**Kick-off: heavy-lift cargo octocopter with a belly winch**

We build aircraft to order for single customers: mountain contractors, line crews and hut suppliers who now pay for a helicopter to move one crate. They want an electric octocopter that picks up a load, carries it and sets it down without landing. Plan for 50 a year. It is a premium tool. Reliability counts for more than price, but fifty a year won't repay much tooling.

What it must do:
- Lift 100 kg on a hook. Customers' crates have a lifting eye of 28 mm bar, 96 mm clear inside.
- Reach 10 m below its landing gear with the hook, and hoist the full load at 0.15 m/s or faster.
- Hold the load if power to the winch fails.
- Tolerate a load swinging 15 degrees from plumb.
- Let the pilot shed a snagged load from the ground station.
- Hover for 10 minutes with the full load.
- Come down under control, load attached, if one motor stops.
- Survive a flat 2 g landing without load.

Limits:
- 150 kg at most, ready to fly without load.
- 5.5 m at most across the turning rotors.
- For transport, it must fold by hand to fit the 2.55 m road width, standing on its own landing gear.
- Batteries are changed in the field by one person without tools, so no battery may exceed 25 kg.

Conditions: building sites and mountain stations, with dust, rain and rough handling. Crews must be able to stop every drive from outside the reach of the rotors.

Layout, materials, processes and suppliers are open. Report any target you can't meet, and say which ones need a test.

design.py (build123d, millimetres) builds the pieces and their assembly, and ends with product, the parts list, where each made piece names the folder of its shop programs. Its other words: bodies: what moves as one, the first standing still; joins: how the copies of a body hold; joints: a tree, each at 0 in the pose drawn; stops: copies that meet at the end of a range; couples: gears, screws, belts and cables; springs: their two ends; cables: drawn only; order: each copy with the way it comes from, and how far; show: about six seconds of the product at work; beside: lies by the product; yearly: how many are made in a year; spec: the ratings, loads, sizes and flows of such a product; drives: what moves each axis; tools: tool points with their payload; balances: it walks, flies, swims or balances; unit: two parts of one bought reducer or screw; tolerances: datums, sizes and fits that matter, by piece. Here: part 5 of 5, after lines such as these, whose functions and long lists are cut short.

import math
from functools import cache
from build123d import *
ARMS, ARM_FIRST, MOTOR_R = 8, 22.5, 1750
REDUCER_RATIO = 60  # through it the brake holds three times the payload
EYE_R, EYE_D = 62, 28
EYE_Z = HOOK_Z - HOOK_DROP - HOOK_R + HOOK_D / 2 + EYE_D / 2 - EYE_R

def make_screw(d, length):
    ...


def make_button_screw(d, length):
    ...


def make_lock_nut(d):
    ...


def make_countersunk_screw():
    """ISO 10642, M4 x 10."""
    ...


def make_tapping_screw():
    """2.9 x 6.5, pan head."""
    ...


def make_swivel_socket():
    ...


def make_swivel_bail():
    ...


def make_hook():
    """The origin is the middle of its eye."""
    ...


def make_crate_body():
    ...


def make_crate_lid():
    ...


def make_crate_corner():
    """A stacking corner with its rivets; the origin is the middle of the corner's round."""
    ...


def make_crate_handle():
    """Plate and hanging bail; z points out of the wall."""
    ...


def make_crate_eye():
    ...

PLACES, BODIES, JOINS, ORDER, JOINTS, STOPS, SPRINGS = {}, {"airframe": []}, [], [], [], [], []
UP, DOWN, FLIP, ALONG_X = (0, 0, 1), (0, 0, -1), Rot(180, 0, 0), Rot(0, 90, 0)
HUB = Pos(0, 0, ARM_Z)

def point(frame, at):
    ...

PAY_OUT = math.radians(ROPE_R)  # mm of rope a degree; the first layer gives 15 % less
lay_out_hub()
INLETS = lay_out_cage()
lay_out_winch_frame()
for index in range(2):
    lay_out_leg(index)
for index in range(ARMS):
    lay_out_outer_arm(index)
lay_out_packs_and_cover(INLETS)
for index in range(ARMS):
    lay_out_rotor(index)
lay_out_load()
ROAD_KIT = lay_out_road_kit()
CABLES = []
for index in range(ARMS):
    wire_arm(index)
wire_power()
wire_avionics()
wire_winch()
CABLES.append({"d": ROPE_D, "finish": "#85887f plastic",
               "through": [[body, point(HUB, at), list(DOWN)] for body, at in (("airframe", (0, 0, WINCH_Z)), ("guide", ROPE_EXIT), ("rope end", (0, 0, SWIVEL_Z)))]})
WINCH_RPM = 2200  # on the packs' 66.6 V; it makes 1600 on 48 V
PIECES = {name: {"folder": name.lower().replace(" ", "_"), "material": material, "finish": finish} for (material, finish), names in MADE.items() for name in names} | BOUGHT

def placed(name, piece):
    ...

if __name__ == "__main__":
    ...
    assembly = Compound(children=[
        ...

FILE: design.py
        *placed("Swivel socket", make_swivel_socket()),  # Swivel socket
        *placed("Swivel bail", make_swivel_bail()),  # Swivel bail
        *placed("Hook", make_hook()),  # Hook
        *placed("Crate eye", make_crate_eye()),  # Crate eye
        *placed("Crate lid", make_crate_lid()),  # Crate lid
        *placed("Crate body", make_crate_body()),  # Crate body
        *placed("Crate corner", make_crate_corner()),  # Crate corner
        *placed("Crate handle", make_crate_handle()),  # Crate handle
        *placed("Screw M8x20", make_screw(8, 20)),  # Screw M8x20
        *placed("Screw M6x16", make_screw(6, 16)),  # Screw M6x16
        *placed("Screw M5x10", make_screw(5, 10)),  # Screw M5x10
        *placed("Screw M8x16", make_screw(8, 16)),  # Screw M8x16
        *placed("Lock nut M8", make_lock_nut(8)),  # Lock nut M8
        *placed("Screw M5x20", make_screw(5, 20)),  # Screw M5x20
        *placed("Screw M6x35", make_screw(6, 35)),  # Screw M6x35
        *placed("Screw M6x12", make_screw(6, 12)),  # Screw M6x12
        *placed("Screw M4x20", make_screw(4, 20)),  # Screw M4x20
        *placed("Lock nut M4", make_lock_nut(4)),  # Lock nut M4
        *placed("Button screw M3x6", make_button_screw(3, 6)),  # Button screw M3x6
        *placed("Button screw M4x8", make_button_screw(4, 8)),  # Button screw M4x8
        *placed("Button screw M4x6", make_button_screw(4, 6)),  # Button screw M4x6
        *placed("Screw M6x30", make_screw(6, 30)),  # Screw M6x30
        *placed("Lock nut M6", make_lock_nut(6)),  # Lock nut M6
        *placed("Screw M4x8", make_screw(4, 8)),  # Screw M4x8
        *placed("Button screw M6x20", make_button_screw(6, 20)),  # Button screw M6x20
        *placed("Screw M6x50", make_screw(6, 50)),  # Screw M6x50
        *placed("Screw M5x16", make_screw(5, 16)),  # Screw M5x16
        *placed("Screw M4x16", make_screw(4, 16)),  # Screw M4x16
        *placed("Screw M4x50", make_screw(4, 50)),  # Screw M4x50
        *placed("Screw M5x12", make_screw(5, 12)),  # Screw M5x12
        *placed("Button screw M3x8", make_button_screw(3, 8)),  # Button screw M3x8
        *placed("Screw M8x80", make_screw(8, 80)),  # Screw M8x80
        *placed("Screw M6x20", make_screw(6, 20)),  # Screw M6x20
        *placed("Button screw M4x10", make_button_screw(4, 10)),  # Button screw M4x10
        *placed("Button screw M4x12", make_button_screw(4, 12)),  # Button screw M4x12
        *placed("Countersunk screw M4x10", make_countersunk_screw()),  # Countersunk screw M4x10
        *placed("Tapping screw", make_tapping_screw()),  # Tapping screw
        *placed("Screw M8x35", make_screw(8, 35)),  # Screw M8x35
        *placed("Screw M8x120", make_screw(8, 120)),  # Screw M8x120
        *placed("Screw M5x55", make_screw(5, 55)),  # Screw M5x55
        *placed("Lock nut M5", make_lock_nut(5)),  # Lock nut M5
        *placed("Button screw M8x16", make_button_screw(8, 16)),  # Button screw M8x16
        *placed("Screw M6x90", make_screw(6, 90)),  # Screw M6x90
        *placed("Screw M6x40", make_screw(6, 40)),  # Screw M6x40
    ])

SPIN = {f"rotor {k + 1}": 1 if k % 2 else -1 for k in range(ARMS)}
ARM_NUMBERS = range(1, ARMS + 1)
PAYLOAD, ARM_LOAD = 100, 840  # kg on the hook; N at the motor of a locked arm, 1.6 times its peak thrust
product = {
    "name": "Heavy-lift cargo octocopter with belly winch",
    "yearly": 50,
    "pieces": PIECES,
    "bodies": BODIES,
    "joins": JOINS,
    "joints": JOINTS,
    "stops": STOPS,
    "springs": SPRINGS,
    # The hub is first screwed up dry on a flat jig, and each shear pin's hole is drilled and reamed through plate and root block;
    # a second reamer eases the plate's hole. The blocks keep their places from then on.
    "tolerances": {"together": [["Upper plate", "Root block"], ["Lower plate", "Root block"]]},
    "beside": ROAD_KIT,
    "couples": [{"follows": "hoist", "drive": "drum", "ratio": PAY_OUT, "drum": "Rope-1"},
                {"follows": "winch rotor", "drive": "drum", "ratio": REDUCER_RATIO, "between": ["Reducer sun-1", "Reducer carrier-1"], "unit": True}],
    "drives": [*[{"joint": f"rotor {n}", "by": [f"Stator stack-{n}", f"Magnet ring-{n}"], "rated": 18, "peak": 34, "speed": 2800 * 6} for n in ARM_NUMBERS],
               {"joint": "drum", "by": ["Winch stator-1", "Winch rotor-1"], "rated": 130, "peak": 160, "speed": WINCH_RPM * 6 / REDUCER_RATIO, "brake": True}],
    "tools": [{"on": "Hook-1", "at": point(HUB, (0, 0, EYE_Z + EYE_R)), "payload_kg": PAYLOAD}],
    "balances": True,
    # Supply rails
    #   Pack rails A and B, 54 to 75.6 V: each pack with its 400 A fuse, plug, inlet and contactor, on 70 mm2; each carries 250 to 300 A in loaded hover and 720 A at peak.
    #   Drive rail, the same volts on the busbars behind both contactors: a 200 A fuse and 16 mm2 to each rotor controller (60 to 75 A, 180 A peak), a 40 A fuse and 4 mm2 to the winch drive (30 A peak).
    #   24 V A and B, 4 A each: a converter on each inlet's tap, two-core leads to the plugs "supply A" and "supply B"; diodes on the hub board join them, and each load has its own fuse.
    #   5 V A and B, 1.5 A each: two step-down converters on the hub board, ahead of the diodes.
    #   Winch 24 V and 5 V, for its brake and sensors: the winch drive makes them from the drive rail, so the brake closes when that rail drops.
    # Loads and inputs
    #   Rotor motors 1 to 8: the controller in each pod, by three phase leads; no encoder, no brake. Each has its own lead from the hub board: a PWM throttle, and CAN 1 (125 kbit/s) for telemetry and back-up.
    #   Winch motor with its Hall sensors: winch drive, by the 6.5 mm cable. Brake (1 A): the drive's brake output, black lead. Drum encoder, four load cells, two hook limit sensors: winch drive, one grey lead each.
    #   Winch drive, and each pack's current, cell volts and temperature: CAN 2, by the plugs "winch", "pack A" and "pack B".
    #   Contactor coils (0.1 A each): outputs "coil A" and "coil B", each through a loop of the arming plug. The flight controller can't drop them; pulling the plug, or the radio's two stop lines, stops all drives and closes the brake.
    #   Line cutter (2.5 A): output "cutter", from 24 V B alone, through the arming plug's third loop.
    #   Flight controller and satellite receiver (both 5 V rails) and radio (24 V): plugs "pilot A", "pilot B", "receiver" and "radio". Two masts feed the receiver, the third and the whip the radio: one coaxial lead each.
    "cables": CABLES,
    "order": ORDER,
    "show": [{"move": {name: 720 * way for name, way in SPIN.items()}, "seconds": 1, "steady": True},
             {"move": {"drum": -450, "swivel": 20, **{name: 2520 * way for name, way in SPIN.items()}}, "seconds": 2.5, "steady": True},
             {"move": {"drum": 0, "swivel": 0, **{name: 4320 * way for name, way in SPIN.items()}}, "seconds": 2.5, "steady": True}],
    "spec": {"grams": 115000, "volts": 66.6,
             "loads": [{"on": "Motor base-2", "newtons": ARM_LOAD, "way": UP}, {"on": "Hook-1", "newtons": PAYLOAD * 9.81, "way": DOWN}]},
}
